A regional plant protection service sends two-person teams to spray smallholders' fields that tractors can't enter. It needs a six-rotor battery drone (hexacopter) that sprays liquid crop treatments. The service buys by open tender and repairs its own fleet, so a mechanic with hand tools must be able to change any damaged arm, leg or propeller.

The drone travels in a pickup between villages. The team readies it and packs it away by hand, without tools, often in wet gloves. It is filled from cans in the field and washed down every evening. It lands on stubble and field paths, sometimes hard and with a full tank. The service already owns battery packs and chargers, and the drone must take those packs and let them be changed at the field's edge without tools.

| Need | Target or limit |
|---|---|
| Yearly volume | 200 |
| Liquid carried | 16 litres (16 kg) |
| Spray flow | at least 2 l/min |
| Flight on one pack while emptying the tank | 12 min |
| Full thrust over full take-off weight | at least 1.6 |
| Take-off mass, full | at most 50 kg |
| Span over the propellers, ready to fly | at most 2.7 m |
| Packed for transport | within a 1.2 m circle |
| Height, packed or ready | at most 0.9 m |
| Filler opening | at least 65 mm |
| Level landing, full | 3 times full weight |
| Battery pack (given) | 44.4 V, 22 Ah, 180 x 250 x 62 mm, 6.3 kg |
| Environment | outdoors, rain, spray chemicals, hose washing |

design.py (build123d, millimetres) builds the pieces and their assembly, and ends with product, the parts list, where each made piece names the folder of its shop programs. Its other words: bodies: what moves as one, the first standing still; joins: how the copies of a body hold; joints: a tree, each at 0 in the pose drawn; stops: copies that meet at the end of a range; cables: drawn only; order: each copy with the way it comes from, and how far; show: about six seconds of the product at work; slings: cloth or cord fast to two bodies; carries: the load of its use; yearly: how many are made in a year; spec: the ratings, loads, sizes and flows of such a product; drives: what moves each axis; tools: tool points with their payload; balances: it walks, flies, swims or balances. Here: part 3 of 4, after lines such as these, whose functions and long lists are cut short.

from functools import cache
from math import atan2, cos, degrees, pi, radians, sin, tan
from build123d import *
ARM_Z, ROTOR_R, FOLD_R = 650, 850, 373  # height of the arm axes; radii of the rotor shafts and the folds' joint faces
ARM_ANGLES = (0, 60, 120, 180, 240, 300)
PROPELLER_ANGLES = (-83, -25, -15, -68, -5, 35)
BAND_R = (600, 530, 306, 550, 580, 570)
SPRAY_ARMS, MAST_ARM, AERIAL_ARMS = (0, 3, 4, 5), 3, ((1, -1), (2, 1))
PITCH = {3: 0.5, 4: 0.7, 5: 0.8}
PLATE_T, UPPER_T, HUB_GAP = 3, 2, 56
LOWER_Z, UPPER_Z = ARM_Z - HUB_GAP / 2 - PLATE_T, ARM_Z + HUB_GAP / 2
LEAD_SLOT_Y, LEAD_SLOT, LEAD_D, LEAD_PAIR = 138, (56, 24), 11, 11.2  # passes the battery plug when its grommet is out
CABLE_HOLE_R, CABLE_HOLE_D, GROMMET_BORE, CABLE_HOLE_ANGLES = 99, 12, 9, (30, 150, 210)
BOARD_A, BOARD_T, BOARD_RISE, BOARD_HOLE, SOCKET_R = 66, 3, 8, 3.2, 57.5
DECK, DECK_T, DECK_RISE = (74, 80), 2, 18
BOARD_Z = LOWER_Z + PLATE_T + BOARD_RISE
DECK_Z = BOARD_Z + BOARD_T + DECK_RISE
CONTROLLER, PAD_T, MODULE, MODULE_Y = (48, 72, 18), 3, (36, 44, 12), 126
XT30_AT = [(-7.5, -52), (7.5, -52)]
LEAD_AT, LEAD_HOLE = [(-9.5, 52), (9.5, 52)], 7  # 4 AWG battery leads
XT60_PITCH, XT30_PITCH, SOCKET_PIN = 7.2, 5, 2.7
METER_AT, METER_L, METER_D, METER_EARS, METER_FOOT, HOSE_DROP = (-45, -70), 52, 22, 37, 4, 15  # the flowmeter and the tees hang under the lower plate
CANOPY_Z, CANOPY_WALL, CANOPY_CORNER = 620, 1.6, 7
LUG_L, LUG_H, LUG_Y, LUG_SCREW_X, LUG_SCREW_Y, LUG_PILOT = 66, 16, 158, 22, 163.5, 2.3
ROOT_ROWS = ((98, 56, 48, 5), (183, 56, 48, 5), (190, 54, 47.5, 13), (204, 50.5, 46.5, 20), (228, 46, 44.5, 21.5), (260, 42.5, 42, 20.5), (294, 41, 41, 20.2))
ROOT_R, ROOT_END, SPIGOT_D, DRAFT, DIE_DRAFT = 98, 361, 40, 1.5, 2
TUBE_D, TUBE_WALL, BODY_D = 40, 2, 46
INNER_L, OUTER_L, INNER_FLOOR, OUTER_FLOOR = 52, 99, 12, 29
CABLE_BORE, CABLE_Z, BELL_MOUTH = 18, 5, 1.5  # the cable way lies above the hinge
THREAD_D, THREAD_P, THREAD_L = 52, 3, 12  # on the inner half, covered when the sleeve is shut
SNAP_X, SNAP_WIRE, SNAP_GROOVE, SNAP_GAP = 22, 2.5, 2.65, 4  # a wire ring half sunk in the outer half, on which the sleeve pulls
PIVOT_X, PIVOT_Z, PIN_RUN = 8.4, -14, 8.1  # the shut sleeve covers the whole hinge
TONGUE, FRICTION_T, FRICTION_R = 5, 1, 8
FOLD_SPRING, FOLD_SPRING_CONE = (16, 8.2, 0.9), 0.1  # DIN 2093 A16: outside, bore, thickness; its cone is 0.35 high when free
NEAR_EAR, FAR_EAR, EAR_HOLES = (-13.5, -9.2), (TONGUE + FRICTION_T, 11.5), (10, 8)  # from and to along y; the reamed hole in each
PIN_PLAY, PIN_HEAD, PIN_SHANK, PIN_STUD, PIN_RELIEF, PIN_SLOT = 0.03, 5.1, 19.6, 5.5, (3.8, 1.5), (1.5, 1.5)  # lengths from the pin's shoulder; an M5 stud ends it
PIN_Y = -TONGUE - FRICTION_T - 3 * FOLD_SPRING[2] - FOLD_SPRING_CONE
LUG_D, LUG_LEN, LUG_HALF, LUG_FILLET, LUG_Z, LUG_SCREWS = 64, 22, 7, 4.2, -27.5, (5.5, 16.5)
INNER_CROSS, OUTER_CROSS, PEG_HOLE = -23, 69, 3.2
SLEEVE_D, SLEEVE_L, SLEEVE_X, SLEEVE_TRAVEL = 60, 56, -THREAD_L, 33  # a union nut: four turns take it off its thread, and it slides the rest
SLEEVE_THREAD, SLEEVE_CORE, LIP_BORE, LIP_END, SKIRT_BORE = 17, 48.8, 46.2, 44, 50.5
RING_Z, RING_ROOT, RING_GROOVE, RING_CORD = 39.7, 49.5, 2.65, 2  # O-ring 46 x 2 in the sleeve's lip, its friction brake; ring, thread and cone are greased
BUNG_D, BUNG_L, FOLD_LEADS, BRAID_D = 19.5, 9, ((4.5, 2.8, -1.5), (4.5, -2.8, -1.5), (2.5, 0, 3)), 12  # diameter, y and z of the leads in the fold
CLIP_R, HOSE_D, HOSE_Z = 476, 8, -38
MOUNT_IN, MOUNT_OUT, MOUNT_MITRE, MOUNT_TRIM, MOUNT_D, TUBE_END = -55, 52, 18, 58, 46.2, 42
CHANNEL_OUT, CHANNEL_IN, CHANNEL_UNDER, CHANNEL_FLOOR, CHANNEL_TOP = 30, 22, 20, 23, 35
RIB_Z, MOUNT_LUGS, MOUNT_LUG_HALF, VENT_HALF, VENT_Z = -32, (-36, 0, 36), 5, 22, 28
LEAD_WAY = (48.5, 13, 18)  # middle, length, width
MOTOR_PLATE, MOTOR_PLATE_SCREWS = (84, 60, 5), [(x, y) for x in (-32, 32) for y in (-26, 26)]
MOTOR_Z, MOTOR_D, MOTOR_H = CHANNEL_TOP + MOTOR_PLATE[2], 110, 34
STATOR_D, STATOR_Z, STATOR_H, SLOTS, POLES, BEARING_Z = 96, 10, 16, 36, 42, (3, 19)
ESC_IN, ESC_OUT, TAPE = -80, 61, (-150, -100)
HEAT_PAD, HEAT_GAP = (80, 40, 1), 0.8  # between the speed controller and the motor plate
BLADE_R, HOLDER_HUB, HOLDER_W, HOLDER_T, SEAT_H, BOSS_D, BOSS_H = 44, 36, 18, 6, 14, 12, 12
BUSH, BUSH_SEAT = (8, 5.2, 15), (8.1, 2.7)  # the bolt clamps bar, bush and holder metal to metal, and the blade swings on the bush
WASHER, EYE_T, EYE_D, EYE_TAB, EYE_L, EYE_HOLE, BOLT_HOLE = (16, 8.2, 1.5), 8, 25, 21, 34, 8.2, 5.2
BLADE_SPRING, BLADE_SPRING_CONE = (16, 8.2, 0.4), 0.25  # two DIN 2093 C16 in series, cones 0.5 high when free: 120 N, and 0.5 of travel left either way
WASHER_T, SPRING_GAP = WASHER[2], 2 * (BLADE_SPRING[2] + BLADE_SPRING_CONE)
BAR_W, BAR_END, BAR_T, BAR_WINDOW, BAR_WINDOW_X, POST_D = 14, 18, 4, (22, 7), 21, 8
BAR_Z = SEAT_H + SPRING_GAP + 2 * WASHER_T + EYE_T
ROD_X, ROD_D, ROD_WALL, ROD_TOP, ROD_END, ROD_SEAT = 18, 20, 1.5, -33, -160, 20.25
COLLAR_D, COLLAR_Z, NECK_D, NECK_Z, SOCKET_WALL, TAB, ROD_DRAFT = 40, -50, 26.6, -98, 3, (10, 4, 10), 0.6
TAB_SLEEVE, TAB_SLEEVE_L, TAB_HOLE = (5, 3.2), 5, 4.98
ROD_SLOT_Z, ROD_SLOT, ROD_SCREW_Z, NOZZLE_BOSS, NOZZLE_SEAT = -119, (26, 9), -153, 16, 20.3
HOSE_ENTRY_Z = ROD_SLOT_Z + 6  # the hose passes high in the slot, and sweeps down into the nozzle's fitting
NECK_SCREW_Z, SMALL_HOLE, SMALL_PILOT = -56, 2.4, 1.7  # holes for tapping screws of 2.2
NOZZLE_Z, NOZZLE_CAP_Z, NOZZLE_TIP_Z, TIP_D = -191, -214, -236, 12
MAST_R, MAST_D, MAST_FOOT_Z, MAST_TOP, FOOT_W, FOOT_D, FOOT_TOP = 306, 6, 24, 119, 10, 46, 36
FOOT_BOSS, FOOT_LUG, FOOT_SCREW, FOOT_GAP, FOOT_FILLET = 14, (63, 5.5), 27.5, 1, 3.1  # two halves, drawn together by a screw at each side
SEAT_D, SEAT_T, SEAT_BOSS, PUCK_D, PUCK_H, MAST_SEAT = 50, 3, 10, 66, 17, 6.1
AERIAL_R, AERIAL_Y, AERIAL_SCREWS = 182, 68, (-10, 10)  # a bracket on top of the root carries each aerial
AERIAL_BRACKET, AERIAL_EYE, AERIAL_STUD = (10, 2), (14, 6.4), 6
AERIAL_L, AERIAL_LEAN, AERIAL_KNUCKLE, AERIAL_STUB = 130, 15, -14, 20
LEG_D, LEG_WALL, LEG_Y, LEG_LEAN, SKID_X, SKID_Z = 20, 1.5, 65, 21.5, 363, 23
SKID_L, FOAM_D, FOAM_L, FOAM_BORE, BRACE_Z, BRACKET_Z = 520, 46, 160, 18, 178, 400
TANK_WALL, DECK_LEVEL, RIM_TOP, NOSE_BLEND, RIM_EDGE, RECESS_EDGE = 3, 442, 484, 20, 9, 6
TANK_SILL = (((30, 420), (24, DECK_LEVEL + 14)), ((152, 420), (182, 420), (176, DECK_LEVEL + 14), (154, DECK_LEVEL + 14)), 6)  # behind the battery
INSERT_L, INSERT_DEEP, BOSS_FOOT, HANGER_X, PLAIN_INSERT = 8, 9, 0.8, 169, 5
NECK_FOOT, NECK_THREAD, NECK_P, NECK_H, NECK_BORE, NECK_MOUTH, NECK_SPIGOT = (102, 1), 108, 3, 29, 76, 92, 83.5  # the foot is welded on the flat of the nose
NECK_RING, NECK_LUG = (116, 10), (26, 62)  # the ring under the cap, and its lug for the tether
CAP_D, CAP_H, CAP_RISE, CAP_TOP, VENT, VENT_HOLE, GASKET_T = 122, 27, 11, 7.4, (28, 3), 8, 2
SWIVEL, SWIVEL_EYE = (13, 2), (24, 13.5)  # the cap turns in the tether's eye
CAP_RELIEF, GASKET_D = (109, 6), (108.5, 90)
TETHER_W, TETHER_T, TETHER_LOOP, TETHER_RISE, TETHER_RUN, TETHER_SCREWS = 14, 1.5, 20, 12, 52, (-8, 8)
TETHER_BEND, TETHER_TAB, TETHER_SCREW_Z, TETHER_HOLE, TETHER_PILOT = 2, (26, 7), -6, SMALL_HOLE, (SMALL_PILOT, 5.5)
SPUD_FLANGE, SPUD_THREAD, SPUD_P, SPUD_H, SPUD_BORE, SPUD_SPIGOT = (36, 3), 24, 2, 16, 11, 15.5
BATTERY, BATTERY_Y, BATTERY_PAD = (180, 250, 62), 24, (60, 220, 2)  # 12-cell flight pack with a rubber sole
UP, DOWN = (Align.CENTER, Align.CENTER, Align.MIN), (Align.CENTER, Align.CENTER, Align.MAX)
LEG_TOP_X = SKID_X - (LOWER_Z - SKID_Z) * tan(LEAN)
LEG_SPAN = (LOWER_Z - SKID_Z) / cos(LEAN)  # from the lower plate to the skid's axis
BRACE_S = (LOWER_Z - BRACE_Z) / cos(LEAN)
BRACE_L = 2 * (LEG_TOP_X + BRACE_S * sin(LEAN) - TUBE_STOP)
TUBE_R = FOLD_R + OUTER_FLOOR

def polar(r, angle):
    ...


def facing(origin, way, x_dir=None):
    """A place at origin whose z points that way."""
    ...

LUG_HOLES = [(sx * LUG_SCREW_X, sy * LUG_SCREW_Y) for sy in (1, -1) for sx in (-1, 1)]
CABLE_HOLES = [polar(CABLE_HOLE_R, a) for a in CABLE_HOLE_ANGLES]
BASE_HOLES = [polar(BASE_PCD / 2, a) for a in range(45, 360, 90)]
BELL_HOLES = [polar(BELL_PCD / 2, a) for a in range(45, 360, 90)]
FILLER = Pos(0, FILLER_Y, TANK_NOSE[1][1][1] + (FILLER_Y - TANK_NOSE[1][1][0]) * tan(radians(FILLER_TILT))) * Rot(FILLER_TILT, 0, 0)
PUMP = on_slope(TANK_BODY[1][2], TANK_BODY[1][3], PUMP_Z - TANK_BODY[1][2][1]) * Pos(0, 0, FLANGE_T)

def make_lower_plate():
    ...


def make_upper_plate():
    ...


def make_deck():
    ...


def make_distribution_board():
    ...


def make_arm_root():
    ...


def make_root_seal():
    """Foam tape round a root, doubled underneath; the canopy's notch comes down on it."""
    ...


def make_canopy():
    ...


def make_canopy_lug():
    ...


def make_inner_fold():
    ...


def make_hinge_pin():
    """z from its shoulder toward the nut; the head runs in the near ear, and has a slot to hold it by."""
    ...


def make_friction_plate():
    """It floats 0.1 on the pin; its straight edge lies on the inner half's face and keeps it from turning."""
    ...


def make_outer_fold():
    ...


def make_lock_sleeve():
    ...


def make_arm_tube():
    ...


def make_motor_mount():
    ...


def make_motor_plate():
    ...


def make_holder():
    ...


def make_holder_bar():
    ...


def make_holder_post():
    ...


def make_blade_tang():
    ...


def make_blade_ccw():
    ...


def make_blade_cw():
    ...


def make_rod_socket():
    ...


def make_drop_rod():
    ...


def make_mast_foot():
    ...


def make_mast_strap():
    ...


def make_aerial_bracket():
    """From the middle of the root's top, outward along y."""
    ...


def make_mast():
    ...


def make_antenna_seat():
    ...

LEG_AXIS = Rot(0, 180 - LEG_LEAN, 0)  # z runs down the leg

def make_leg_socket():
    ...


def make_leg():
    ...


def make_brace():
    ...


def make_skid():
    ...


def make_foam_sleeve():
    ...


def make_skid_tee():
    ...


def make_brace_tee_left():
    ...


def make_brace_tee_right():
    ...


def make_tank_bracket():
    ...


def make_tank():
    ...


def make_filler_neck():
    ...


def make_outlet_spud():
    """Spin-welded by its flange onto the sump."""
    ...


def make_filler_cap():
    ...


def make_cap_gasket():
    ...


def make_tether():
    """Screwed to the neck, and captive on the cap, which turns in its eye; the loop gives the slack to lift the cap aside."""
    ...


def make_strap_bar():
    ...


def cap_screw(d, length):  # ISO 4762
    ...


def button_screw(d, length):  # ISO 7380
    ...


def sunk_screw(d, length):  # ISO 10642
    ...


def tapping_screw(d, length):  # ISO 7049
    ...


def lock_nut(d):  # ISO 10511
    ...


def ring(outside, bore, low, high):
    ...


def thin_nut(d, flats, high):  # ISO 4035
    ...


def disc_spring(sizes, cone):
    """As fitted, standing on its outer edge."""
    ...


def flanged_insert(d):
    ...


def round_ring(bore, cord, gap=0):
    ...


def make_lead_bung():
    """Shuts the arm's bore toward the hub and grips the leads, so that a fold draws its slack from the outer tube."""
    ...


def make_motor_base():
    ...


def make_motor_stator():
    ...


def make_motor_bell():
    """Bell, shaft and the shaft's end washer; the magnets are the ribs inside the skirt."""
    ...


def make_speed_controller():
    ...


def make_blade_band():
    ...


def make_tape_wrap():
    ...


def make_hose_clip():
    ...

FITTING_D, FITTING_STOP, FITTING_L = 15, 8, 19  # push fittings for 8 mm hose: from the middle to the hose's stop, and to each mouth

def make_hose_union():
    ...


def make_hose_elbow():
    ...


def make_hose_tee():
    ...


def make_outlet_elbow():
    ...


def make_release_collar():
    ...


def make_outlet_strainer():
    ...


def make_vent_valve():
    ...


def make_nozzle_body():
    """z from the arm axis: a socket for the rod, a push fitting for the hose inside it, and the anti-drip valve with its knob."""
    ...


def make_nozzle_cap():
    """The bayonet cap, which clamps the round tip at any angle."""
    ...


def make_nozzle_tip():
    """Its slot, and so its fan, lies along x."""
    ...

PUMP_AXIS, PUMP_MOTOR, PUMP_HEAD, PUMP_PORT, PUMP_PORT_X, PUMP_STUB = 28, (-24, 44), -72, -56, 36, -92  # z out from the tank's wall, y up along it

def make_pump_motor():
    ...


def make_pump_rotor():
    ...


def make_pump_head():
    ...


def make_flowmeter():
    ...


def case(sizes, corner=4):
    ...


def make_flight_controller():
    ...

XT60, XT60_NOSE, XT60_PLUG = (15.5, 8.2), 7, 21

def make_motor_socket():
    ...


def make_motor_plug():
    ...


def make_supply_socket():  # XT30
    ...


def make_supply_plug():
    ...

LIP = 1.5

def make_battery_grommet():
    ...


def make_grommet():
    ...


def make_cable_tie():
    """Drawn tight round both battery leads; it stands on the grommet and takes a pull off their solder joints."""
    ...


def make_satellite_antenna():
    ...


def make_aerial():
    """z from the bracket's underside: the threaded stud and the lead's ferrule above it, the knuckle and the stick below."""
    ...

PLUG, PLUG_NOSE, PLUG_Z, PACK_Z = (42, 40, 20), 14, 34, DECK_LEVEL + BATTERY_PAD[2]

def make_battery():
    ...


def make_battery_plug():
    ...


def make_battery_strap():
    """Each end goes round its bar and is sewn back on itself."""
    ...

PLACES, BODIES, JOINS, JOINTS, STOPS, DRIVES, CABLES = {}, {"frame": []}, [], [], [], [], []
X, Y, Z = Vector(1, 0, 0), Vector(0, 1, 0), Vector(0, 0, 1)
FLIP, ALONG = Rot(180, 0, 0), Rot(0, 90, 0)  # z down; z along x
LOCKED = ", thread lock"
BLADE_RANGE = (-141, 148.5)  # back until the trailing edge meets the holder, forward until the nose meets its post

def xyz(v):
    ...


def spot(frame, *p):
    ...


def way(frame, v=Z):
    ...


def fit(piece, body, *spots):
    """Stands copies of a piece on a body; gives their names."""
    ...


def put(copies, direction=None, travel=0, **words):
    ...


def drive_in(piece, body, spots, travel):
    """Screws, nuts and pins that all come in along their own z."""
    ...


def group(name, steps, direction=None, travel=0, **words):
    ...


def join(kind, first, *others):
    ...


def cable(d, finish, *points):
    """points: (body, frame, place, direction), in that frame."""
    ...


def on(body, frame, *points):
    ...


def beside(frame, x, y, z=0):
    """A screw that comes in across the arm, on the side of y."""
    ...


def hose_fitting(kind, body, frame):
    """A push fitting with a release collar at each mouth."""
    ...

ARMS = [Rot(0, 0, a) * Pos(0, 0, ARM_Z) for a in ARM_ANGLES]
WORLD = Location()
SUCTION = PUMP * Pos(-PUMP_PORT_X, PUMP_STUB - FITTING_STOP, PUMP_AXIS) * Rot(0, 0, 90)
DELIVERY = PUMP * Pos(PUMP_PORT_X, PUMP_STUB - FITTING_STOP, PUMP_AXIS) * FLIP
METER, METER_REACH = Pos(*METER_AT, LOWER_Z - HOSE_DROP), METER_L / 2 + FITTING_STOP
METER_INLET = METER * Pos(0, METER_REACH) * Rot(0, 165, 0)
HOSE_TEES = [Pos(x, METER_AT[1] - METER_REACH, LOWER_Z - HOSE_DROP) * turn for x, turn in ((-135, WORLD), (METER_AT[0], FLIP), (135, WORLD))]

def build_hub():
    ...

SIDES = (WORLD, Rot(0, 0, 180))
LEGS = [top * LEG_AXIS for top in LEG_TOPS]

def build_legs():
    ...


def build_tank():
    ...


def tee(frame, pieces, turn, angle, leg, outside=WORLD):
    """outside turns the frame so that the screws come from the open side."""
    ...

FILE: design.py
def build_gear():
    steps = [put(fit("Brace", "frame", Pos(-BRACE_L / 2, s * LEG_Y, BRACE_Z) * ALONG), Y * s, 40) for s in (-1, 1)]
    for i, leg in enumerate(LEGS):
        steps += tee(leg * facing((0, 0, BRACE_S), Y, Z), ("Brace tee left", "Brace tee right"), FLIP, 90 + LEG_LEAN, f"Leg-{i + 1}", WORLD if i % 2 else FLIP)
    for s, side in enumerate(SIDES):
        place = side * Pos(LEG_TOP_X, 0, LOWER_Z) * LEG_AXIS * facing((0, -SKID_L / 2, LEG_SPAN), Y, Z)
        skid = fit("Skid", "frame", place)
        steps.append(put(skid, -Z, 30))
        for i in (2 * s, 2 * s + 1):
            steps += tee(LEGS[i] * facing((0, 0, LEG_SPAN), -X, Y), ("Skid tee", "Skid tee"), Rot(0, 180, 0), 90, f"Leg-{i + 1}")
        for end in (place * Pos(0, 0, FOAM_L - 5) * FLIP, place * Pos(0, 0, SKID_L - FOAM_L + 5)):
            steps.append(drive_in("Foam sleeve", "frame", [end], FOAM_L))
            join("press", *skid, *steps[-1]["put"])  # the foam is stretched over the tube
    return steps


def build_mast():
    frame = ARMS[MAST_ARM] * Pos(MAST_R, 0)
    foot, mast = fit("Mast foot", "frame", frame), fit("Mast", "frame", frame * Pos(0, 0, MAST_FOOT_Z))
    seat, puck = fit("Antenna seat", "frame", frame * Pos(0, 0, MAST_TOP)), fit("Satellite antenna", "frame", frame * Pos(0, 0, MAST_TOP + SEAT_T))
    strap = fit("Mast strap", "frame", frame * FLIP)
    join("clamp", f"Arm root-{MAST_ARM + 1}", *foot, *strap)
    join("glue", *mast, *foot, *seat)
    join("glue", *seat, *puck)
    screws = drive_in("Clamp screw" + LOCKED, "frame", [frame * Pos(0, s * FOOT_SCREW, FOOT_GAP / 2 + FOOT_LUG[1]) for s in (-1, 1)], 20)
    return [put(foot, Z, 30), put(strap, -Z, 30), screws, put(mast, Z, 20), put(seat, Z, 20), put(puck, Z, 20)]


def clamp_up(body, frame, lugs, cross, d=BODY_D):
    """The screws that draw a slit socket shut, and the two that pin its tube."""
    return [drive_in("Clamp screw" + LOCKED, body, [beside(frame, x, -LUG_HALF, LUG_Z) for x in lugs], 25),
            *[drive_in("Cross screw" + LOCKED, body, [beside(frame, cross, s * d / 2)], 12) for s in (-1, 1)]]

def build_arm(k):
    n, frame = k + 1, ARMS[k]
    arm, rotor, out = f"arm {n}", f"rotor {n}", way(ARMS[k], X)
    fold, shaft = frame * Pos(FOLD_R, 0), frame * Pos(ROTOR_R, 0)
    inner, outer = fit("Inner fold", "frame", fold), fit("Outer fold", arm, fold)
    sleeve = fit("Lock sleeve", f"sleeve {n}", fold * Pos(SLEEVE_X, 0) * ALONG)
    brake = fit("Fold ring", f"sleeve {n}", fold * Pos(SLEEVE_X + RING_Z, 0) * ALONG)
    collar = fit("Snap ring", arm, fold * Pos(SNAP_X, 0) * ALONG)
    hinge = fold * facing((PIVOT_X, 0, PIVOT_Z), Y, X)  # z along the pin, toward its nut
    plates = [drive_in("Friction plate", "frame", [hinge * side * Pos(0, 0, TONGUE)], 25) for side in (WORLD, FLIP)]
    springs = [drive_in("Fold spring", "frame", [hinge * FLIP * Pos(0, 0, TONGUE + FRICTION_T + i * FOLD_SPRING[2])], 25) for i in range(3)]
    pin = put(fit("Hinge pin", "frame", hinge * Pos(0, 0, PIN_Y)), -way(hinge), 45)
    fastening = [drive_in(piece, "frame", [hinge * Pos(0, 0, FAR_EAR[1] + z)], 20) for piece, z in (("Hinge washer", 0), ("Hinge nut" + LOCKED, 1))]
    bung = fit("Lead bung", "frame", fold * Pos(-INNER_FLOOR, 0, CABLE_Z))
    join("press", *inner, *bung)
    back = {copy: xyz(out * SLEEVE_TRAVEL) for copy in sleeve + brake}  # the sleeve is slid back while the wire ring and the hinge go in
    lined = [put(sleeve), put(brake, in_place="opened")]  # squeezed into its groove
    hinged = [{**step, "aside": back} for step in (put(collar, -out, 30), *plates, *springs)] + [put(inner, -out, 40)] + [{**step, "aside": back} for step in (pin, *fastening)]
    steps = group(f"fold {n}", [put(outer), *group(f"sleeve {n}", lined, -out, 50), *hinged, put(bung, -out, 50)], out, 50)
    steps += clamp_up("frame", fold, [x - INNER_L for x in LUG_SCREWS], INNER_CROSS)
    join("clamp", *inner, f"Arm root-{n}")
    boom = fit("Arm tube", arm, frame * facing((TUBE_R, 0, 0), X, -Z))
    steps += [put(boom, out, 90), *clamp_up(arm, fold, [OUTER_L - x for x in LUG_SCREWS], OUTER_CROSS)]
    if k in SPRAY_ARMS:
        steps.append(put(fit("Hose clip", arm, frame * Pos(CLIP_R, 0)), out, 410))
        join("clamp", *boom, *steps[-1]["put"])
    parked = BAND_R[k] < FOLD_R  # one band hangs on its root
    band, tape = fit("Blade band", "frame" if parked else arm, frame * Pos(BAND_R[k], 0)), fit("Tape wrap", arm, shaft * Pos(sum(TAPE) / 2, 0))
    join("rests", *band, f"Arm root-{n}" if parked else boom[0])
    join("glue", *boom, *tape)
    steps.insert(0 if parked else len(steps), put(band, out, 360))
    steps.append(put(tape, in_place="wound"))

    motor = shaft * Pos(0, 0, MOTOR_Z)
    turn = motor * Rot(0, 0, PROPELLER_ANGLES[k] - ARM_ANGLES[k])
    stator, bell = fit("Motor stator", arm, motor), fit("Motor bell", rotor, turn)
    unit = fit("Motor base", arm, motor) + stator + fit("Motor bearing", arm, *[motor * Pos(0, 0, z) for z in BEARING_Z]) + bell
    mount, controller = fit("Motor mount", arm, shaft), fit("Speed controller", arm, shaft)
    pad = fit("Thermal pad", arm, shaft * Pos(0, 0, CHANNEL_TOP - HEAT_GAP))
    join("glue", *controller, *pad)  # self-adhesive; the motor plate presses through it and holds the controller in its channel
    join("clamp", *boom, *mount, *outer)
    seated = [put(unit), put(fit("Motor plate", arm, shaft * Pos(0, 0, CHANNEL_TOP)), -Z, 15), drive_in("Motor screw" + LOCKED, arm, [shaft * Pos(x, y, CHANNEL_TOP) * FLIP for x, y in BASE_HOLES], 15)]
    steps += group(f"power unit {n}", [put(mount), put(controller, Z, 25), put(pad, Z, 10), *group(f"motor {n}", seated, Z, 15),
                                       drive_in("Mount screw" + LOCKED, arm, [shaft * Pos(x, y, CHANNEL_UNDER) * FLIP for x, y in MOTOR_PLATE_SCREWS], 60)], out, 120)
    steps += clamp_up(arm, shaft, MOUNT_LUGS[:1] if k in SPRAY_ARMS else MOUNT_LUGS, 0, MOUNT_D)
    if k in SPRAY_ARMS:
        drop = shaft * Pos(ROD_X, 0)
        socket, stem = fit("Rod socket", arm, drop * Pos(0, 0, ROD_TOP)), fit("Drop rod", arm, drop * Pos(0, 0, ROD_END))
        join("glue", *socket, *stem)
        nozzle = fit("Nozzle body", arm, drop) + fit("Nozzle cap", arm, drop) + fit("Nozzle collar", arm, drop * Pos(0, 0, ROD_END))
        nozzle += fit("Nozzle tip", arm, drop * Pos(0, 0, NOZZLE_TIP_Z) * Rot(0, 0, -ARM_ANGLES[k]))  # every fan stands across the line of flight
        sleeves = [drive_in("Tab sleeve", arm, [beside(shaft, x, s * (LUG_HALF + 0.1), LUG_Z) for x in MOUNT_LUGS[1:]], 10) for s in (-1, 1)]
        join("press", *socket, *sleeves[0]["put"], *sleeves[1]["put"])
        pinned = [drive_in("Neck screw", arm, [beside(drop, 0, s * NECK_SEAT, NECK_SCREW_Z)], 12) for s in (-1, 1)]
        steps += group(f"drop rod {n}", [put(socket), *sleeves, put(stem, -Z, 75), *pinned, put(nozzle, -Z, 25), *[drive_in("Nozzle screw", arm, [beside(drop, 0, s * NOZZLE_BOSS, ROD_SCREW_Z)], 12) for s in (-1, 1)]], -Z, 20)
        for piece, s in (("Rod screw", -1), ("Lock nut M3", 1)):
            steps.append(drive_in(piece, arm, [beside(shaft, x, s * (LUG_HALF + 0.1 + TAB_SLEEVE_L), LUG_Z) for x in MOUNT_LUGS[1:]], 35))
        steps.append(put(hose_fitting("union", arm, shaft * UNION), way(frame, Y), 40))  # it hangs in its hose

    top, hand = turn * Pos(0, 0, MOTOR_H), -1 if k % 2 else 1
    holder, post, bar = fit("Blade holder", rotor, top), fit("Holder post", rotor, top * Pos(0, 0, BOSS_H)), fit("Holder bar", rotor, top * Pos(0, 0, BAR_Z))
    pivots = [top * Rot(0, 0, a) * Pos(BLADE_R, 0, SEAT_H) for a in (0, 180)]
    built = [put(holder), put(post, Z, 20), put(fit("Blade bush", rotor, *[p * Pos(0, 0, -BUSH_SEAT[1]) for p in pivots]), Z, 20),
             *[put(fit("Blade spring", rotor, *[p * seat for p in pivots]), Z, 20) for seat in (WORLD, Pos(0, 0, SPRING_GAP) * FLIP)],
             put(fit("Blade washer", rotor, *[p * Pos(0, 0, SPRING_GAP) for p in pivots]), Z, 20)]
    for side, pivot, washer in zip("ab", pivots, built[-1]["put"]):
        name = f"blade {n}{side}"
        eye = pivot * Pos(0, 0, SPRING_GAP + WASHER_T + EYE_T / 2)
        blade, tang = fit("Blade CCW" if hand > 0 else "Blade CW", name, eye), fit("Blade tang", name, eye)
        join("overmould", *blade, *tang)
        built += group(name, [put(tang), put(blade, Z, 10)], Z, 40)  # moulded round its tang
        JOINTS.append({"name": name, "type": "hinge", "on": rotor, "moves": name, "at": spot(pivot, 0, 0, 0), "axis": [0, 0, hand], "range": list(BLADE_RANGE), "holds_by": [washer, *blade]})
        STOPS.extend({"joint": name, "at": a, "between": blade + other} for a, other in zip(BLADE_RANGE, (holder, post)))
    built += [put(fit("Blade washer", rotor, *[p * Pos(0, 0, SPRING_GAP + WASHER_T + EYE_T) for p in pivots]), Z, 20), put(bar, Z, 20),
              drive_in("Post screw" + LOCKED, rotor, [top * Pos(0, 0, BAR_Z + BAR_T)], 30),
              put(fit("Bolt washer", rotor, *[p * Pos(0, 0, BAR_Z + BAR_T - SEAT_H) for p in pivots]), Z, 10), drive_in("Blade bolt" + LOCKED, rotor, [p * Pos(0, 0, BAR_Z + BAR_T + 1 - SEAT_H) for p in pivots], 35)]
    propeller = group(f"propeller {n}", built, Z, 30) + [drive_in("Holder screw" + LOCKED, rotor, [top * Pos(x, y, HOLDER_T) for x, y in BELL_HOLES], 40)]

    JOINTS.extend([
        {"name": f"fold {n}", "type": "hinge", "on": "frame", "moves": arm, "at": spot(fold, PIVOT_X, 0, PIVOT_Z), "axis": xyz(way(frame, Y)), "range": [0, 90],
         "after": {f"lock {n}": UNLOCKED, rotor: across(k)}, "holds_by": sleeve + inner},
        {"name": f"lock {n}", "type": "screw", "on": arm, "moves": f"sleeve {n}", "at": spot(fold, 0, 0, 0), "axis": xyz(out), "pitch": THREAD_P, "range": [0, UNLOCKED], "holds_by": brake + outer,
         "comes_out": True},
        {"name": rotor, "type": "hinge", "on": arm, "moves": rotor, "at": spot(motor, 0, 0, 0), "axis": [0, 0, hand]}])
    STOPS.extend([{"joint": f"fold {n}", "at": a, "between": outer + inner} for a in (0, 90)])
    STOPS.extend([{"joint": f"lock {n}", "at": 0, "between": sleeve + collar}, {"joint": f"lock {n}", "at": UNLOCKED, "between": sleeve + outer}])
    DRIVES.append({"joint": rotor, "by": stator + bell, "rated": 3, "peak": 5, "speed": 24000})
    return steps, propeller


NECK_SEAT = NECK_D / 2 + (NECK_SCREW_Z - ROD_TOP) * tan(radians(ROD_DRAFT))
UNLOCKED = 360 * SLEEVE_TRAVEL // THREAD_P
UNION = Pos(-22, 0, -76) * Rot(0, 50, 0)  # in the hose, just before the drop rod


def across(k):
    """How far a rotor turns until its blades lie across the arm."""
    return (ARM_ANGLES[k] + 90 - PROPELLER_ANGLES[k]) * (-1 if k % 2 else 1) % 180


def build_covers():
    left, middle, right = (hose_fitting("tee", "frame", place) for place in HOSE_TEES)  # the outer two hang in their hoses
    inlet = hose_fitting("elbow", "frame", METER_INLET)
    join("press", "Flowmeter-1", middle[0], inlet[0])  # push fittings
    steps = [*[put(fitting, -Y, 120) for fitting in (left, middle, right)], put(inlet, Y, 20)]
    canopy = fit("Canopy", "frame", Pos(0, 0, CANOPY_Z))
    lugs = fit("Canopy lug", "frame", *[side * Pos(0, LUG_Y, LOWER_Z + PLATE_T) for side in SIDES])
    join("glue", *canopy, *lugs)
    steps += group("canopy", [put(canopy), put(lugs, -Z, 30)], Z, 130)
    steps.append(drive_in("Canopy screw", "frame", [Pos(x, y, LOWER_Z) * FLIP for x, y in LUG_HOLES], 20))
    for k, s in AERIAL_ARMS:
        top = ARMS[k] * Pos(AERIAL_R, 0, ROOT_ROWS[0][2] / 2)
        steps.append(put(fit("Aerial bracket", "frame", top * Rot(0, 0, 90 - 90 * s)), Z, 60))
        steps.append(drive_in("Bracket screw" + LOCKED, "frame", [top * Pos(0, y, AERIAL_BRACKET[1]) for y in AERIAL_SCREWS], 40))
        eye = Pos(spot(top, 0, s * AERIAL_Y, 0))
        steps.append(put(fit("Aerial", "frame", eye), path=[xyz(-Z * (AERIAL_STUB + 1)), xyz(way(top, X) * 60)]))
        steps.append(drive_in("Aerial nut" + LOCKED, "frame", [eye * Pos(0, 0, AERIAL_BRACKET[1])], 30))
    lid = FILLER * Pos(0, 0, CAP_RISE)
    cap, gasket = fit("Filler cap", "cap", lid), fit("Cap gasket", "cap", lid * Pos(0, 0, CAP_H - CAP_TOP - GASKET_T))
    tether, vent = fit("Tether", "frame", lid), fit("Vent valve", "cap", lid * Pos(0, 0, CAP_H + VENT[1] + SWIVEL[1]))
    lined = [put(cap), put(gasket, in_place="opened")]  # bent to pass the thread
    steps += group("cap", lined, way(lid), 25) + [put(tether, way(lid), 50), put(vent, way(lid), 20)]
    steps.append(drive_in("Tether screw", "frame", [lid * facing((x, -NECK_LUG[1] - TETHER_T, TETHER_SCREW_Z), -Y) for x in TETHER_SCREWS], 8))
    JOINTS.append({"name": "filler", "type": "screw", "on": "frame", "moves": "cap", "at": spot(lid, 0, 0, 0), "axis": xyz(way(lid)), "pitch": NECK_P, "range": [0, 2160], "comes_out": True})
    STOPS.append({"joint": "filler", "at": 0, "between": gasket + ["Filler neck-1"]})
    pack, plug = fit("Battery", "frame", Pos(0, BATTERY_Y, PACK_Z)), fit("Battery plug", "frame", BATTERY_PLUG)
    sole = fit("Battery pad", "frame", Pos(0, BATTERY_Y, DECK_LEVEL))
    join("glue", *pack, *sole)  # self-adhesive
    join("rests", *sole, "Tank-1")  # and is drawn down by both straps
    join("press", *pack, *plug)  # plugged in by hand
    lift = TANK_SILL[0][1][1] - DECK_LEVEL + 1  # over the sill, with the straps' buckles open
    slack = {strap: [0, 0, lift] for strap in ("Battery strap-1", "Battery strap-2")}
    return steps + group("pack", [put(pack), put(sole, -Z, 10)], path=[[0, 0, lift], [0, 400, 0]], aside=slack) + [put(plug, Y, 30)]


BATTERY_PLUG = Pos(0, BATTERY_Y + BATTERY[1] / 2, PACK_Z + PLUG_Z)
ORDER = build_hub() + build_legs() + build_tank() + build_gear() + build_mast()
LIMBS = [build_arm(k) for k in range(len(ARMS))]
ORDER += [s for steps, _ in LIMBS for s in steps] + build_covers() + [s for _, steps in LIMBS for s in steps]

# Rails: 44.4 V from the 12-cell pack through its anti-spark plug (the only isolator; 250 A lasting, 500 A peak) and two 4 AWG silicone leads to the distribution board:
#   130 A in loaded hover, and 335 A with all six motors at their peak, which plug, leads and board bear. The board is conformal coated.
#   The main rail has no fuse, since one that blew would drop the aircraft: the pack's protection and the controllers' current limits guard it.
#   Six XT60 sockets: 12 AWG pairs through root, fold and tube to the 80 A speed controllers, 22 A each in hover and 55 A at peak; three phase leads from each to its motor.
#   Two fused XT30 sockets: the pump with its own driver (1.5 A), and the power module, which gives 5 V 3 A to the flight controller.
#   The flight controller feeds and reads the receiver with its two aerials, the satellite antenna with its compass, the flowmeter and the status lamp,
#   and commands the six speed controllers and the pump. Rotors have no brake and no encoder; the remote's disarm switch stops them.
RED, BLACK, HOSE = "red rubber", "black rubber", "clear"
CONTROLLER_Z = DECK_Z + DECK_T + PAD_T + CONTROLLER[2] / 2
MODULE_Z = UPPER_Z + UPPER_T + MODULE[2] / 2
COIL_FROM, COIL_R, COIL_PITCH, COIL_TURNS = 450, 11, 120, 3  # the sleeved leads lie coiled in the tube: 55 of slack, of which a full fold draws 33


def wire_arm(k):
    frame, arm, shaft = ARMS[k], f"arm {k + 1}", ARMS[k] * Pos(ROTOR_R, 0)
    plug_z = BOARD_Z + BOARD_T + XT60[1] / 2 - ARM_Z
    side, row = (1 if cos(radians(ARM_ANGLES[k])) > 0 else -1), 16 * round(sin(radians(ARM_ANGLES[k])))
    signal = ("frame", WORLD, (side * (CONTROLLER[0] / 2 - 3), row, CONTROLLER_Z), (side, 0, 0))

    def through_fold(y, z):
        """From the bung, across the joint and along the coil, so far off the bundle's middle."""
        coil = [(Vector(COIL_FROM + COIL_PITCH * i / 4, *polar(COIL_R, 90 + 90 * i)) + (0, y, z), (COIL_PITCH, *polar(2 * pi * COIL_R, 180 + 90 * i))) for i in range(4 * COIL_TURNS + 1)]
        return on("frame", frame, ((FOLD_R - INNER_FLOOR + BUNG_L, y, CABLE_Z + z), X)) + on(arm, frame, ((FOLD_R + OUTER_FLOOR, y, CABLE_Z + z), X), *coil)

    for (d, y, z), finish in zip(FOLD_LEADS, (RED, BLACK, "grey rubber")):
        start = on("frame", frame, ((BOARD_A + XT60_PLUG, XT60_PITCH / 2 * y / abs(y), plug_z), X)) if y else [signal, *on("frame", frame, ((ROOT_R, 0, 12), X))]
        cable(d, finish, *start, *on("frame", frame, ((220, y, z), X), ((290, 2 * y, 2 * z), X), ((FOLD_R - INNER_FLOOR - 1, y, CABLE_Z + z), X)), *through_fold(y, z),
              *on(arm, shaft, ((20, y, z - 4), X), ((LEAD_WAY[0] - z * 0.8, y, CHANNEL_FLOOR), Z)))
    # A braided sleeve is shrunk onto the three leads at the bung and at the far end of their coil, and so has their slack:
    # it slides through the outer half with them, covers both bell mouths at every angle, and the coil draws it back as the arm is raised.
    cable(BRAID_D, "black fabric", *through_fold(0, 0))
    for y in (-3.6, 0, 3.6):
        cable(3.4, BLACK, *on(arm, shaft, ((ESC_IN, 2 * y, 28), -X), ((TAPE[1] - 4, y, 22.5), -X), ((TAPE[0] - 2, y, 22.5), -X), ((TAPE[0] - 17, 1.5 * y, 38), Z),
                              ((TAPE[0] + 2, 2 * y, 54 + y / 2), X), ((-72, 1.2 * y, 44), X - Z * 0.15), ((-50, y, MOTOR_Z + 3), X)))


def out_of(body, fitting, mouth):
    """A hose from its stop in a push fitting straight out through the collar."""
    return on(body, fitting, *[(tuple(mouth * r), mouth) for r in (FITTING_STOP, FITTING_L + 4)])


def into(body, fitting, mouth):
    return on(body, fitting, *[(tuple(mouth * r), -mouth) for r in (FITTING_L + 4, FITTING_STOP)])


def spray_hose(k, start):
    frame, arm, shaft = ARMS[k], f"arm {k + 1}", ARMS[k] * Pos(ROTOR_R, 0)
    cable(HOSE_D, HOSE, *start, *on("frame", frame, ((300, 0, HOSE_Z - 3), X)), *on(arm, frame, ((CLIP_R, 0, HOSE_Z), X), ((690, 0, -30), X)), *into(arm, shaft * UNION, -X))
    cable(HOSE_D, HOSE, *out_of(arm, shaft * UNION, X), *on(arm, shaft, ((ROD_X - ROD_D / 2, 0, HOSE_ENTRY_Z), X * 0.75 - Z), ((ROD_X, 0, ROD_END + FITTING_L + 3), -Z), ((ROD_X, 0, ROD_END + FITTING_STOP), -Z)))


def wire_hub():
    for k in range(len(ARMS)):
        wire_arm(k)
    for (x, y), pair in zip(LEAD_AT, (-LEAD_PAIR / 2, LEAD_PAIR / 2)):
        cable(LEAD_D, BLACK, *on("frame", BATTERY_PLUG, ((x, PLUG_NOSE, 0), Y), ((x, PLUG[1], 0), Y)),
              *on("frame", WORLD, ((x, 225, 514), Z), ((pair, 182, 561), Z * 0.45 - Y), ((pair, LEAD_SLOT_Y, LOWER_Z - LIP), Z), ((pair, LEAD_SLOT_Y, 629), Z), ((pair, 97, 669), -Y), ((x, y, BOARD_Z + BOARD_T), -Z)))
    plug_top, front, rear = BOARD_Z + BOARD_T + 18, 3 - CONTROLLER[1] / 2, CONTROLLER[1] / 2 - 3

    def lead(d, finish, *points, end=()):
        cable(d, finish, *on("frame", WORLD, *points), *end)

    def through(hole, dx, dy, up):
        """Straight through a grommet."""
        x, y = CABLE_HOLES[hole]
        return [((x + dx, y + dy, z), Z * up) for z in (LOWER_Z - LIP, LOWER_Z + PLATE_T + LIP)[::up]]

    def to_pump(dx, dy, *start):
        """Out at the rear left, down the leg, and in a drip loop to the pump's driver."""
        down = (((-152, 80, 552), (-0.7, 0.1, -1)), ((-214, 85, 400), (-0.2, 0.2, -1)), ((-182, 150, 325), (0.7, 1, -0.3)), ((-95, 216, 362), (1, 0.3, 0.7)))
        lead(2, BLACK, *start, *through(1, dx, dy, -1), *[((x + dx, y + dy, z + dx), v) for (x, y, z), v in down], end=on("frame", PUMP, ((25, dx - 14, PUMP_AXIS + dy), -X)))

    (x0, y0), (x1, y1) = XT30_AT
    for dx, finish in ((-2.5, RED), (2.5, BLACK)):
        lead(2, finish, ((x0 + dx, y0, plug_top), Z), ((x0 + dx, -70, MODULE_Z), -Y), ((x0 + dx, MODULE[1] / 2 - MODULE_Y, MODULE_Z), -Y))
        to_pump(dx * 0.44, -1, ((x1 + dx, y1, plug_top), Z), ((-24, -64 + dx, 660), -X), ((-52 + dx, -8, 650), Y), ((-66 + dx, 36, 648), Y - X))
    to_pump(0, 1, ((-13, rear, CONTROLLER_Z), Y), ((-50, 54, 660), -X))
    lead(3, BLACK, ((8, MODULE[1] / 2 - MODULE_Y, MODULE_Z), Y), ((10, -72, MODULE_Z - 3), Y - Z * 0.4), ((13, front, CONTROLLER_Z), Y))
    lead(2.5, BLACK, ((0, MODULE_Y - MODULE[1] / 2, MODULE_Z), -Y), ((0, 72, MODULE_Z - 3), -Y - Z * 0.4), ((0, rear, CONTROLLER_Z), -Y))
    lead(2, BLACK, ((0, front, CONTROLLER_Z), -Y), ((-40, -52, 668), -X), *through(2, -2.5, 0, -1), ((-80, -64, 601), X - Y), end=on("frame", METER, ((-METER_D / 2, 0, -3), X)))
    lead(2, BLACK, ((13, rear, CONTROLLER_Z), Y), ((50, 52, 660), X), *through(0, 0, -2, -1), ((68, 64, 600), Y - X), ((11, CABLE_HOLE_R, LOWER_Z - 5), -X))
    for hole, (k, s) in enumerate(AERIAL_ARMS):  # each aerial's lead loops from its ferrule down beside the root, and in under the hub
        x, y = CABLE_HOLES[hole]
        top = ROOT_ROWS[0][2] / 2 + AERIAL_STUB
        down = (((AERIAL_R, s * AERIAL_Y, top), Z), ((AERIAL_R + 6, s * (AERIAL_Y - 9), top + 10), (0.5, -s, 0)), ((AERIAL_R + 11, s * 42, 26), (0, -s * 0.3, -1)),
                ((AERIAL_R + 2, s * 34, -28), (-0.4, 0, -1)), ((140, s * 40, -44), -X))
        cable(2, BLACK, *on("frame", ARMS[k], *down),
              *on("frame", WORLD, ((-s * 89, 66, 602), (s * 0.3, -1, 0)), *through(hole, 0, 3.1, 1), ((x * 0.62, y * 1.1, UPPER_Z + 2), Z), ((x * 0.2, MODULE_Y - MODULE[1] / 2, MODULE_Z + 2), Y)))
    cable(4, BLACK, *on("frame", ARMS[MAST_ARM] * Pos(MAST_R, 0), ((0, PUCK_D / 2, MAST_TOP + 9), Y - Z), ((0, 30, 98), -Y - Z), ((0, 6, 58), -Z), ((-10, 25, 8), -Z), ((-60, 30, -42), -X), ((-200, 38, -54), -X)),
          *on("frame", WORLD, *through(2, 1.5, 0, 1), ((-52, -56, 660), X), ((-13, front, CONTROLLER_Z), Y)))

    lead(1.6, BLACK, *[(spot(FILLER, *p), v) for p, v in (((-NECK_RING[0] / 2, 8, 3.5), -X), ((-70, 10, 6), Z * 0.5 - X), ((-78, 22, 12), Y))])

    left, middle, right = HOSE_TEES
    cable(HOSE_D, HOSE, *out_of("frame", PLACES["Outlet elbow"][0], X),
          *on("frame", WORLD, ((140, -72, 260), (1, 0.6, 0.5)), ((198, 40, 305), Y), ((155, 170, 262), (-0.8, 1, -0.6)), ((72, 238, 232), (-1, 0.7, 0))), *into("frame", SUCTION, -X))
    cable(HOSE_D, HOSE, *out_of("frame", DELIVERY, X),
          *on("frame", WORLD, ((-140, 232, 360), (-1, -0.6, 1)), ((-192, 150, 416), (-0.2, -1, 0.2)), ((-190, 60, 422), -Y), ((-190, -55, 422), -Y), ((-182, -96, 470), (0.3, 0, 1)), ((-148, -84, 542), (0.6, 0.3, 1)), ((-108, -48, 580), (1, 0.8, 0.6))),
          *into("frame", METER_INLET, X))
    cable(HOSE_D, HOSE, *on("frame", middle, ((-FITTING_STOP, 0, 0), -X)), *on("frame", left, ((FITTING_STOP, 0, 0), -X)))
    cable(HOSE_D, HOSE, *on("frame", middle, ((FITTING_STOP, 0, 0), X)), *on("frame", right, ((-FITTING_STOP, 0, 0), X)))
    for k, tee_place, mouth in ((0, right, X), (3, left, -X), (4, left, -Y), (5, right, -Y)):
        spray_hose(k, out_of("frame", tee_place, mouth))


wire_hub()

if __name__ == "__main__":
    assembly = Compound(children=[
        *[p * make_lower_plate() for p in PLACES["Lower plate"]],  # Lower plate
        *[p * make_upper_plate() for p in PLACES["Upper plate"]],  # Upper plate
        *[p * make_deck() for p in PLACES["Controller deck"]],  # Controller deck
        *[p * make_arm_root() for p in PLACES["Arm root"]],  # Arm root
        *[p * make_distribution_board() for p in PLACES["Distribution board"]],  # Distribution board
        *[p * make_canopy() for p in PLACES["Canopy"]],  # Canopy
        *[p * make_canopy_lug() for p in PLACES["Canopy lug"]],  # Canopy lug
        *[p * make_inner_fold() for p in PLACES["Inner fold"]],  # Inner fold
        *[p * make_outer_fold() for p in PLACES["Outer fold"]],  # Outer fold
        *[p * make_lock_sleeve() for p in PLACES["Lock sleeve"]],  # Lock sleeve
        *[p * make_hinge_pin() for p in PLACES["Hinge pin"]],  # Hinge pin
        *[p * make_friction_plate() for p in PLACES["Friction plate"]],  # Friction plate
        *[p * make_arm_tube() for p in PLACES["Arm tube"]],  # Arm tube
        *[p * make_motor_mount() for p in PLACES["Motor mount"]],  # Motor mount
        *[p * make_motor_plate() for p in PLACES["Motor plate"]],  # Motor plate
        *[p * make_holder() for p in PLACES["Blade holder"]],  # Blade holder
        *[p * make_holder_bar() for p in PLACES["Holder bar"]],  # Holder bar
        *[p * make_holder_post() for p in PLACES["Holder post"]],  # Holder post
        *[p * make_blade_tang() for p in PLACES["Blade tang"]],  # Blade tang
        *[p * make_blade_ccw() for p in PLACES["Blade CCW"]],  # Blade CCW
        *[p * make_blade_cw() for p in PLACES["Blade CW"]],  # Blade CW
        *[p * make_rod_socket() for p in PLACES["Rod socket"]],  # Rod socket
        *[p * make_drop_rod() for p in PLACES["Drop rod"]],  # Drop rod
        *[p * make_mast_foot() for p in PLACES["Mast foot"]],  # Mast foot
        *[p * make_mast_strap() for p in PLACES["Mast strap"]],  # Mast strap
        *[p * make_aerial_bracket() for p in PLACES["Aerial bracket"]],  # Aerial bracket
        *[p * make_mast() for p in PLACES["Mast"]],  # Mast
        *[p * make_antenna_seat() for p in PLACES["Antenna seat"]],  # Antenna seat
        *[p * make_leg_socket() for p in PLACES["Leg socket"]],  # Leg socket
        *[p * make_leg() for p in PLACES["Leg"]],  # Leg
        *[p * make_brace() for p in PLACES["Brace"]],  # Brace
        *[p * make_skid() for p in PLACES["Skid"]],  # Skid
        *[p * make_skid_tee() for p in PLACES["Skid tee"]],  # Skid tee
        *[p * make_brace_tee_left() for p in PLACES["Brace tee left"]],  # Brace tee left
        *[p * make_brace_tee_right() for p in PLACES["Brace tee right"]],  # Brace tee right
        *[p * make_foam_sleeve() for p in PLACES["Foam sleeve"]],  # Foam sleeve
        *[p * make_tank() for p in PLACES["Tank"]],  # Tank
        *[p * make_tank_bracket() for p in PLACES["Tank bracket"]],  # Tank bracket
        *[p * make_strap_bar() for p in PLACES["Strap bar"]],  # Strap bar
        *[p * make_filler_neck() for p in PLACES["Filler neck"]],  # Filler neck
        *[p * make_filler_cap() for p in PLACES["Filler cap"]],  # Filler cap
        *[p * make_outlet_spud() for p in PLACES["Outlet spud"]],  # Outlet spud
        *[p * make_cap_gasket() for p in PLACES["Cap gasket"]],  # Cap gasket
        *[p * make_tether() for p in PLACES["Tether"]],  # Tether
        *[p * make_motor_base() for p in PLACES["Motor base"]],  # Motor base
        *[p * make_motor_stator() for p in PLACES["Motor stator"]],  # Motor stator
        *[p * ring(24, 12, 0, 6) for p in PLACES["Motor bearing"]],  # Motor bearing
        *[p * make_motor_bell() for p in PLACES["Motor bell"]],  # Motor bell
        *[p * make_speed_controller() for p in PLACES["Speed controller"]],  # Speed controller
        *[p * Box(*HEAT_PAD, align=UP) for p in PLACES["Thermal pad"]],  # Thermal pad
        *[p * make_flight_controller() for p in PLACES["Flight controller"]],  # Flight controller
        *[p * case((CONTROLLER[0] - 8, CONTROLLER[1] - 8, PAD_T)) for p in PLACES["Damping pad"]],  # Damping pad
        *[p * case(MODULE) for p in PLACES["Power module"]],  # Power module
        *[p * case(MODULE) for p in PLACES["Receiver"]],  # Receiver
        *[p * case((22, 22, 10)) for p in PLACES["Status lamp"]],  # Status lamp
        *[p * make_aerial() for p in PLACES["Aerial"]],  # Aerial
        *[p * make_satellite_antenna() for p in PLACES["Satellite antenna"]],  # Satellite antenna
        *[p * make_motor_socket() for p in PLACES["Motor socket"]],  # Motor socket
        *[p * make_motor_plug() for p in PLACES["Motor plug"]],  # Motor plug
        *[p * make_supply_socket() for p in PLACES["Supply socket"]],  # Supply socket
        *[p * make_supply_plug() for p in PLACES["Supply plug"]],  # Supply plug
        *[p * make_battery() for p in PLACES["Battery"]],  # Battery
        *[p * Box(*BATTERY_PAD, align=UP) for p in PLACES["Battery pad"]],  # Battery pad
        *[p * make_battery_plug() for p in PLACES["Battery plug"]],  # Battery plug
        *[p * make_battery_strap() for p in PLACES["Battery strap"]],  # Battery strap
        *[p * make_battery_grommet() for p in PLACES["Battery grommet"]],  # Battery grommet
        *[p * make_grommet() for p in PLACES["Grommet"]],  # Grommet
        *[p * make_cable_tie() for p in PLACES["Cable tie"]],  # Cable tie
        *[p * ring(6, BOARD_HOLE, 0, BOARD_RISE) for p in PLACES["Board spacer"]],  # Board spacer
        *[p * ring(6, BOARD_HOLE, 0, DECK_RISE) for p in PLACES["Deck spacer"]],  # Deck spacer
        *[p * make_pump_motor() for p in PLACES["Pump motor"]],  # Pump motor
        *[p * make_pump_rotor() for p in PLACES["Pump rotor"]],  # Pump rotor
        *[p * make_pump_head() for p in PLACES["Pump head"]],  # Pump head
        *[p * make_flowmeter() for p in PLACES["Flowmeter"]],  # Flowmeter
        *[p * make_nozzle_body() for p in PLACES["Nozzle body"]],  # Nozzle body
        *[p * make_nozzle_cap() for p in PLACES["Nozzle cap"]],  # Nozzle cap

        *[p * make_nozzle_tip() for p in PLACES["Nozzle tip"]],  # Nozzle tip
        *[p * make_release_collar() for p in PLACES["Nozzle collar"]],  # Nozzle collar
        *[p * make_hose_union() for p in PLACES["Hose union"]],  # Hose union
        *[p * make_release_collar() for p in PLACES["Union collar"]],  # Union collar
        *[p * make_hose_tee() for p in PLACES["Hose tee"]],  # Hose tee
        *[p * make_release_collar() for p in PLACES["Tee collar"]],  # Tee collar
        *[p * make_outlet_elbow() for p in PLACES["Outlet elbow"]],  # Outlet elbow
        *[p * make_release_collar() for p in PLACES["Outlet collar"]],  # Outlet collar
        *[p * make_hose_elbow() for p in PLACES["Hose elbow"]],  # Hose elbow
        *[p * make_release_collar() for p in PLACES["Elbow collar"]],  # Elbow collar
        *[p * make_outlet_strainer() for p in PLACES["Outlet strainer"]],  # Outlet strainer
        *[p * make_vent_valve() for p in PLACES["Vent valve"]],  # Vent valve
        *[p * make_hose_clip() for p in PLACES["Hose clip"]],  # Hose clip
        *[p * make_blade_band() for p in PLACES["Blade band"]],  # Blade band
        *[p * make_tape_wrap() for p in PLACES["Tape wrap"]],  # Tape wrap
        *[p * make_root_seal() for p in PLACES["Root seal"]],  # Root seal
        *[p * make_lead_bung() for p in PLACES["Lead bung"]],  # Lead bung
        *[p * ring(*TAB_SLEEVE, 0, TAB_SLEEVE_L) for p in PLACES["Tab sleeve"]],  # Tab sleeve
        *[p * cap_screw(5, 30) for p in PLACES["Blade bolt, thread lock"]],  # Blade bolt, thread lock
        *[p * ring(10, 5.3, 0, 1) for p in PLACES["Bolt washer"]],  # Bolt washer
        *[p * ring(*BUSH[:2], 0, BUSH[2]) for p in PLACES["Blade bush"]],  # Blade bush
        *[p * disc_spring(BLADE_SPRING, BLADE_SPRING_CONE) for p in PLACES["Blade spring"]],  # Blade spring
        *[p * round_ring(BODY_D - SNAP_WIRE, SNAP_WIRE, SNAP_GAP) for p in PLACES["Snap ring"]],  # Snap ring
        *[p * round_ring(BODY_D, RING_CORD) for p in PLACES["Fold ring"]],  # Fold ring
        *[p * disc_spring(FOLD_SPRING, FOLD_SPRING_CONE) for p in PLACES["Fold spring"]],  # Fold spring
        *[p * ring(10, 5.3, 0, 1) for p in PLACES["Hinge washer"]],  # Hinge washer
        *[p * thin_nut(5, 8, 2.5) for p in PLACES["Hinge nut, thread lock"]],  # Hinge nut, thread lock
        *[p * thin_nut(AERIAL_STUD, 10, 3) for p in PLACES["Aerial nut, thread lock"]],  # Aerial nut, thread lock
        *[p * ring(*WASHER[:2], 0, WASHER_T) for p in PLACES["Blade washer"]],  # Blade washer
        *[p * ring(PLAIN_INSERT, 4, -INSERT_L, 0) for p in PLACES["Insert M4"]],  # Insert M4
        *[p * flanged_insert(4) for p in PLACES["Flanged insert M4"]],  # Flanged insert M4
        *[p * flanged_insert(5) for p in PLACES["Flanged insert M5"]],  # Flanged insert M5
        *[p * lock_nut(3) for p in PLACES["Lock nut M3"]],  # Lock nut M3
        *[p * lock_nut(4) for p in PLACES["Lock nut M4"]],  # Lock nut M4
        *[p * cap_screw(4, 10) for p in PLACES["Root screw, thread lock"]],  # Root screw, thread lock
        *[p * cap_screw(4, 8) for p in PLACES["Socket screw, thread lock"]],  # Socket screw, thread lock
        *[p * button_screw(4, 12) for p in PLACES["Holder screw, thread lock"]],  # Holder screw, thread lock
        *[p * cap_screw(4, 35) for p in PLACES["Leg bolt"]],  # Leg bolt
        *[p * cap_screw(5, 12) for p in PLACES["Hanger screw, thread lock"]],  # Hanger screw, thread lock
        *[p * cap_screw(3, 12) for p in PLACES["Clamp screw, thread lock"]],  # Clamp screw, thread lock
        *[p * cap_screw(3, 12) for p in PLACES["Meter screw"]],  # Meter screw
        *[p * cap_screw(3, 14) for p in PLACES["Tee screw"]],  # Tee screw
        *[p * cap_screw(3, 20) for p in PLACES["Mount screw, thread lock"]],  # Mount screw, thread lock
        *[p * cap_screw(3, 35) for p in PLACES["Tee bolt"]],  # Tee bolt
        *[p * cap_screw(3, 30) for p in PLACES["Rod screw"]],  # Rod screw
        *[p * cap_screw(3, 40) for p in PLACES["Deck screw"]],  # Deck screw
        *[p * button_screw(3, 6) for p in PLACES["Cross screw, thread lock"]],  # Cross screw, thread lock
        *[p * button_screw(3, 6) for p in PLACES["Bracket screw, thread lock"]],  # Bracket screw, thread lock
        *[p * button_screw(3, 8) for p in PLACES["Nozzle screw"]],  # Nozzle screw
        *[p * button_screw(4, 25) for p in PLACES["Post screw, thread lock"]],  # Post screw, thread lock
        *[p * button_screw(4, 10) for p in PLACES["Tank screw, thread lock"]],  # Tank screw, thread lock
        *[p * sunk_screw(4, 10) for p in PLACES["Motor screw, thread lock"]],  # Motor screw, thread lock
        *[p * tapping_screw(2.9, 13) for p in PLACES["Canopy screw"]],  # Canopy screw
        *[p * tapping_screw(2.2, 6.5) for p in PLACES["Tether screw"]],  # Tether screw
        *[p * tapping_screw(2.2, 6.5) for p in PLACES["Neck screw"]],  # Neck screw
    ])

# ================================================================ product
ANODISED, NYLON, CARBON, STAINLESS = "black anodised", "black plastic", "#1d1e20 plastic", "stainless steel"
MOTOR = "brushless outrunner motor 9616, 110 rpm/V, 44.4 V, 2400 W peak, sensorless"
SPRAY_PUMP = "brushless motor 44.4 V 60 W with driver and diaphragm pump head, 5 l/min, 1 MPa, IP67"
NOZZLE = "anti-drip nozzle body with 8 mm push-fit inlet, cap and 110-015 flat-fan tip"
UNION_NAME, TEE_NAME, ELBOW_NAME, OUTLET_NAME = "push-fit union 8 mm", "push-fit tee 8 mm", "push-fit union elbow 8 mm", "push-fit elbow 8 mm, M10x1"
ALU, LAMINATE, FILLED = "aluminium 6061-T6", "phenolic laminate", "PA6-GF30"


def made(name, material, finish, **words):
    return {name: {"folder": name.lower().replace(" ", "_"), "material": material, "finish": finish, **words}}


def bought(name, what, finish=None, grams=None, **words):
    return {name: {"bought": what, **({"finish": finish} if finish else {}), **({"grams": grams} if grams else {}), **words}}


def thread(male, d, pitch, a, b):
    return {"male": male, "d": d, "pitch": pitch, "from": list(a), "to": list(b)}


def folded(share):
    return {f"fold {k + 1}": 90 * share for k in range(len(ARMS))}


def stowed(share, turns):
    """Sleeves run back, and both blades of each rotor lie along its arm."""
    moves = {}
    for k in range(len(ARMS)):
        inward = 1 if (PROPELLER_ANGLES[k] + across(k) * (-1 if k % 2 else 1) - ARM_ANGLES[k]) % 360 == (270 if k % 2 else 90) else -1
        moves |= {f"lock {k + 1}": UNLOCKED * share, f"rotor {k + 1}": 360 * turns + across(k), f"blade {k + 1}a": 90 * share * inward, f"blade {k + 1}b": -90 * share * inward}
    return moves


def spraying(turns):
    return {"pump": 360 * turns, **{f"rotor {k + 1}": 360 * turns + across(k) for k in range(len(ARMS))}}


product = {
    "name": "Agricultural spraying hexacopter drone, 16 litres",
    "yearly": 200,
    "pieces": {
        **made("Lower plate", ALU, ANODISED), **made("Upper plate", ALU, ANODISED), **made("Controller deck", LAMINATE, CARBON),
        **made("Arm root", "aluminium A356", "#1d1e20 paint"), **made("Distribution board", "FR4", "black plastic"),
        **made("Canopy", "ASA", "#f5402a plastic"), **made("Canopy lug", "ASA", "#f5402a plastic"),
        **made("Inner fold", ALU, ANODISED, threads=[thread(True, THREAD_D, THREAD_P, (0, 0, 0), (-THREAD_L, 0, 0))]), **made("Outer fold", ALU, ANODISED),
        **made("Lock sleeve", ALU, ANODISED, threads=[thread(False, THREAD_D, THREAD_P, (0, 0, 0), (0, 0, SLEEVE_THREAD))]),
        **made("Hinge pin", "stainless steel 420", STAINLESS, threads=[thread(True, 5, PITCH[5], (0, 0, PIN_SHANK + PIN_RELIEF[1]), (0, 0, PIN_SHANK + PIN_STUD))]),
        **made("Friction plate", "stainless steel 304", STAINLESS),
        **made("Arm tube", ALU, ANODISED), **made("Motor mount", ALU, ANODISED), **made("Motor plate", ALU, ANODISED),
        **made("Blade holder", ALU, ANODISED), **made("Holder bar", ALU, ANODISED), **made("Holder post", ALU, "aluminium"),
        **made("Blade CCW", FILLED, "#2c2d2f plastic"), **made("Blade CW", FILLED, "#2c2d2f plastic"), **made("Blade tang", ALU, ANODISED),
        **made("Rod socket", FILLED, NYLON), **made("Drop rod", ALU, ANODISED),
        **made("Mast foot", ALU, ANODISED), **made("Mast strap", ALU, ANODISED), **made("Mast", ALU, ANODISED), **made("Antenna seat", ALU, ANODISED),
        **made("Aerial bracket", "aluminium 5052-H32", ANODISED),
        **made("Leg socket", ALU, ANODISED), **made("Leg", ALU, ANODISED), **made("Brace", ALU, ANODISED), **made("Skid", ALU, ANODISED),
        **made("Skid tee", FILLED, NYLON), **made("Brace tee left", FILLED, NYLON), **made("Brace tee right", FILLED, NYLON), **made("Foam sleeve", "foam", "#2a2b2a rubber"),
        **made("Tank", "HDPE", "#e6e9e6 plastic"), **made("Tank bracket", ALU, ANODISED), **made("Strap bar", "aluminium 5052-H32", ANODISED),
        **made("Filler neck", "HDPE", NYLON, threads=[thread(True, NECK_THREAD, NECK_P, (0, 0, NECK_RING[1] + 2 * NECK_P), (0, 0, NECK_H))]),
        **made("Filler cap", "HDPE", NYLON, threads=[thread(False, NECK_THREAD, NECK_P, (0, 0, 0), (0, 0, CAP_H - CAP_TOP - CAP_RELIEF[1]))]),
        **made("Outlet spud", "HDPE", "#e6e9e6 plastic", threads=[thread(True, SPUD_THREAD, SPUD_P, (0, 0, SPUD_FLANGE[1] + 2 * SPUD_P), (0, 0, SPUD_H))]),
        **made("Cap gasket", "rubber EPDM", BLACK), **made("Tether", "PP", NYLON, flexible=True),

        **bought("Motor base", MOTOR, ANODISED, 95, material=ALU, threads=[thread(False, 4, 0.7, (x, y, 0), (x, y, 7)) for x, y in BASE_HOLES]),
        **bought("Motor stator", MOTOR, "copper", 310, material="copper"), **bought("Motor bearing", MOTOR, "steel", 10, material="bearing steel 100Cr6"),
        **bought("Motor bell", MOTOR, ANODISED, 240, material=ALU, threads=[thread(False, 4, 0.7, (x, y, MOTOR_H), (x, y, MOTOR_H - 7)) for x, y in BELL_HOLES]),
        **bought("Speed controller", "field-oriented speed controller 80 A 12S with navigation lamp, potted, IP67", ANODISED, 120, material=ALU),
        **bought("Thermal pad", "self-adhesive silicone thermal pad 80 x 40 x 1", "grey rubber", 8, material="silicone"),
        **bought("Flight controller", "agricultural flight controller 5 V 3 W with gyros, accelerometers and barometer", "#3a3c40 paint", 90),
        **bought("Damping pad", "double-sided foam pad 3 mm", "grey rubber", 3, material="foam"),
        **bought("Power module", "power module 44.4 V to 5 V 3 A", NYLON, 45), **bought("Receiver", "2.4 GHz radio receiver 5 V", NYLON, 20),
        **bought("Status lamp", "status lamp 5 V 1 W", "white plastic", 12),
        **bought("Aerial", "2.4 GHz swivel stick aerial with M6 x 0.75 bulkhead stud and lead", NYLON, 12, threads=[thread(True, AERIAL_STUD, 0.75, (0, 0, 0), (0, 0, 9))]),
        **bought("Satellite antenna", "GNSS antenna with compass, 5 V", "white plastic", 45),
        **bought("Motor socket", "XT60PW-F socket 60 A", "yellow plastic", 5), **bought("Motor plug", "XT60 plug 60 A", "yellow plastic", 5),
        **bought("Supply socket", "XT30U-F socket 15 A", "yellow plastic", 1), **bought("Supply plug", "XT30U-M plug 15 A", "yellow plastic", 1),
        **bought("Battery", "lithium polymer battery pack 44.4 V 22 Ah in a hard case, with protection and thermistor", "#26282b plastic", 6300),
        **bought("Battery plug", "anti-spark battery plug QS12 for 4 AWG, 250 A lasting, 500 A peak", NYLON, 85, material="PA6"),
        **bought("Battery pad", "self-adhesive rubber pad 60 x 220 x 2", BLACK, 30, material="rubber EPDM"),
        **bought("Battery strap", "webbing strap 25 mm with cam buckle and a sewn eye at each end", "black fabric", 25, material="fabric"),
        **bought("Battery grommet", "split oval rubber grommet 56 x 24 for two 11 mm leads", BLACK, 6, material="rubber EPDM"),
        **bought("Grommet", "rubber grommet 12 x 9 for a 3 mm panel", BLACK, 0.6, material="rubber EPDM"), **bought("Cable tie", "nylon cable tie 4.8", NYLON, 0.5, material="PA6"),
        **bought("Board spacer", "nylon spacer 6 x 3.2 x 8", "white plastic", 0.2, material="PA6"), **bought("Deck spacer", "nylon spacer 6 x 3.2 x 18", "white plastic", 0.4, material="PA6"),
        **bought("Pump motor", SPRAY_PUMP, NYLON, 240), **bought("Pump rotor", SPRAY_PUMP, "steel", 70), **bought("Pump head", SPRAY_PUMP, "white plastic", 78),
        **bought("Flowmeter", "turbine flowmeter 0.3 to 6 l/min, 5 V", "white plastic", 25, material="acetal (POM)"),
        **bought("Nozzle body", NOZZLE, NYLON, 38, material="PP", threads=[thread(False, 3, 0.5, (0, s * NOZZLE_BOSS, ROD_SCREW_Z), (0, s * ROD_D / 2, ROD_SCREW_Z)) for s in (-1, 1)]),
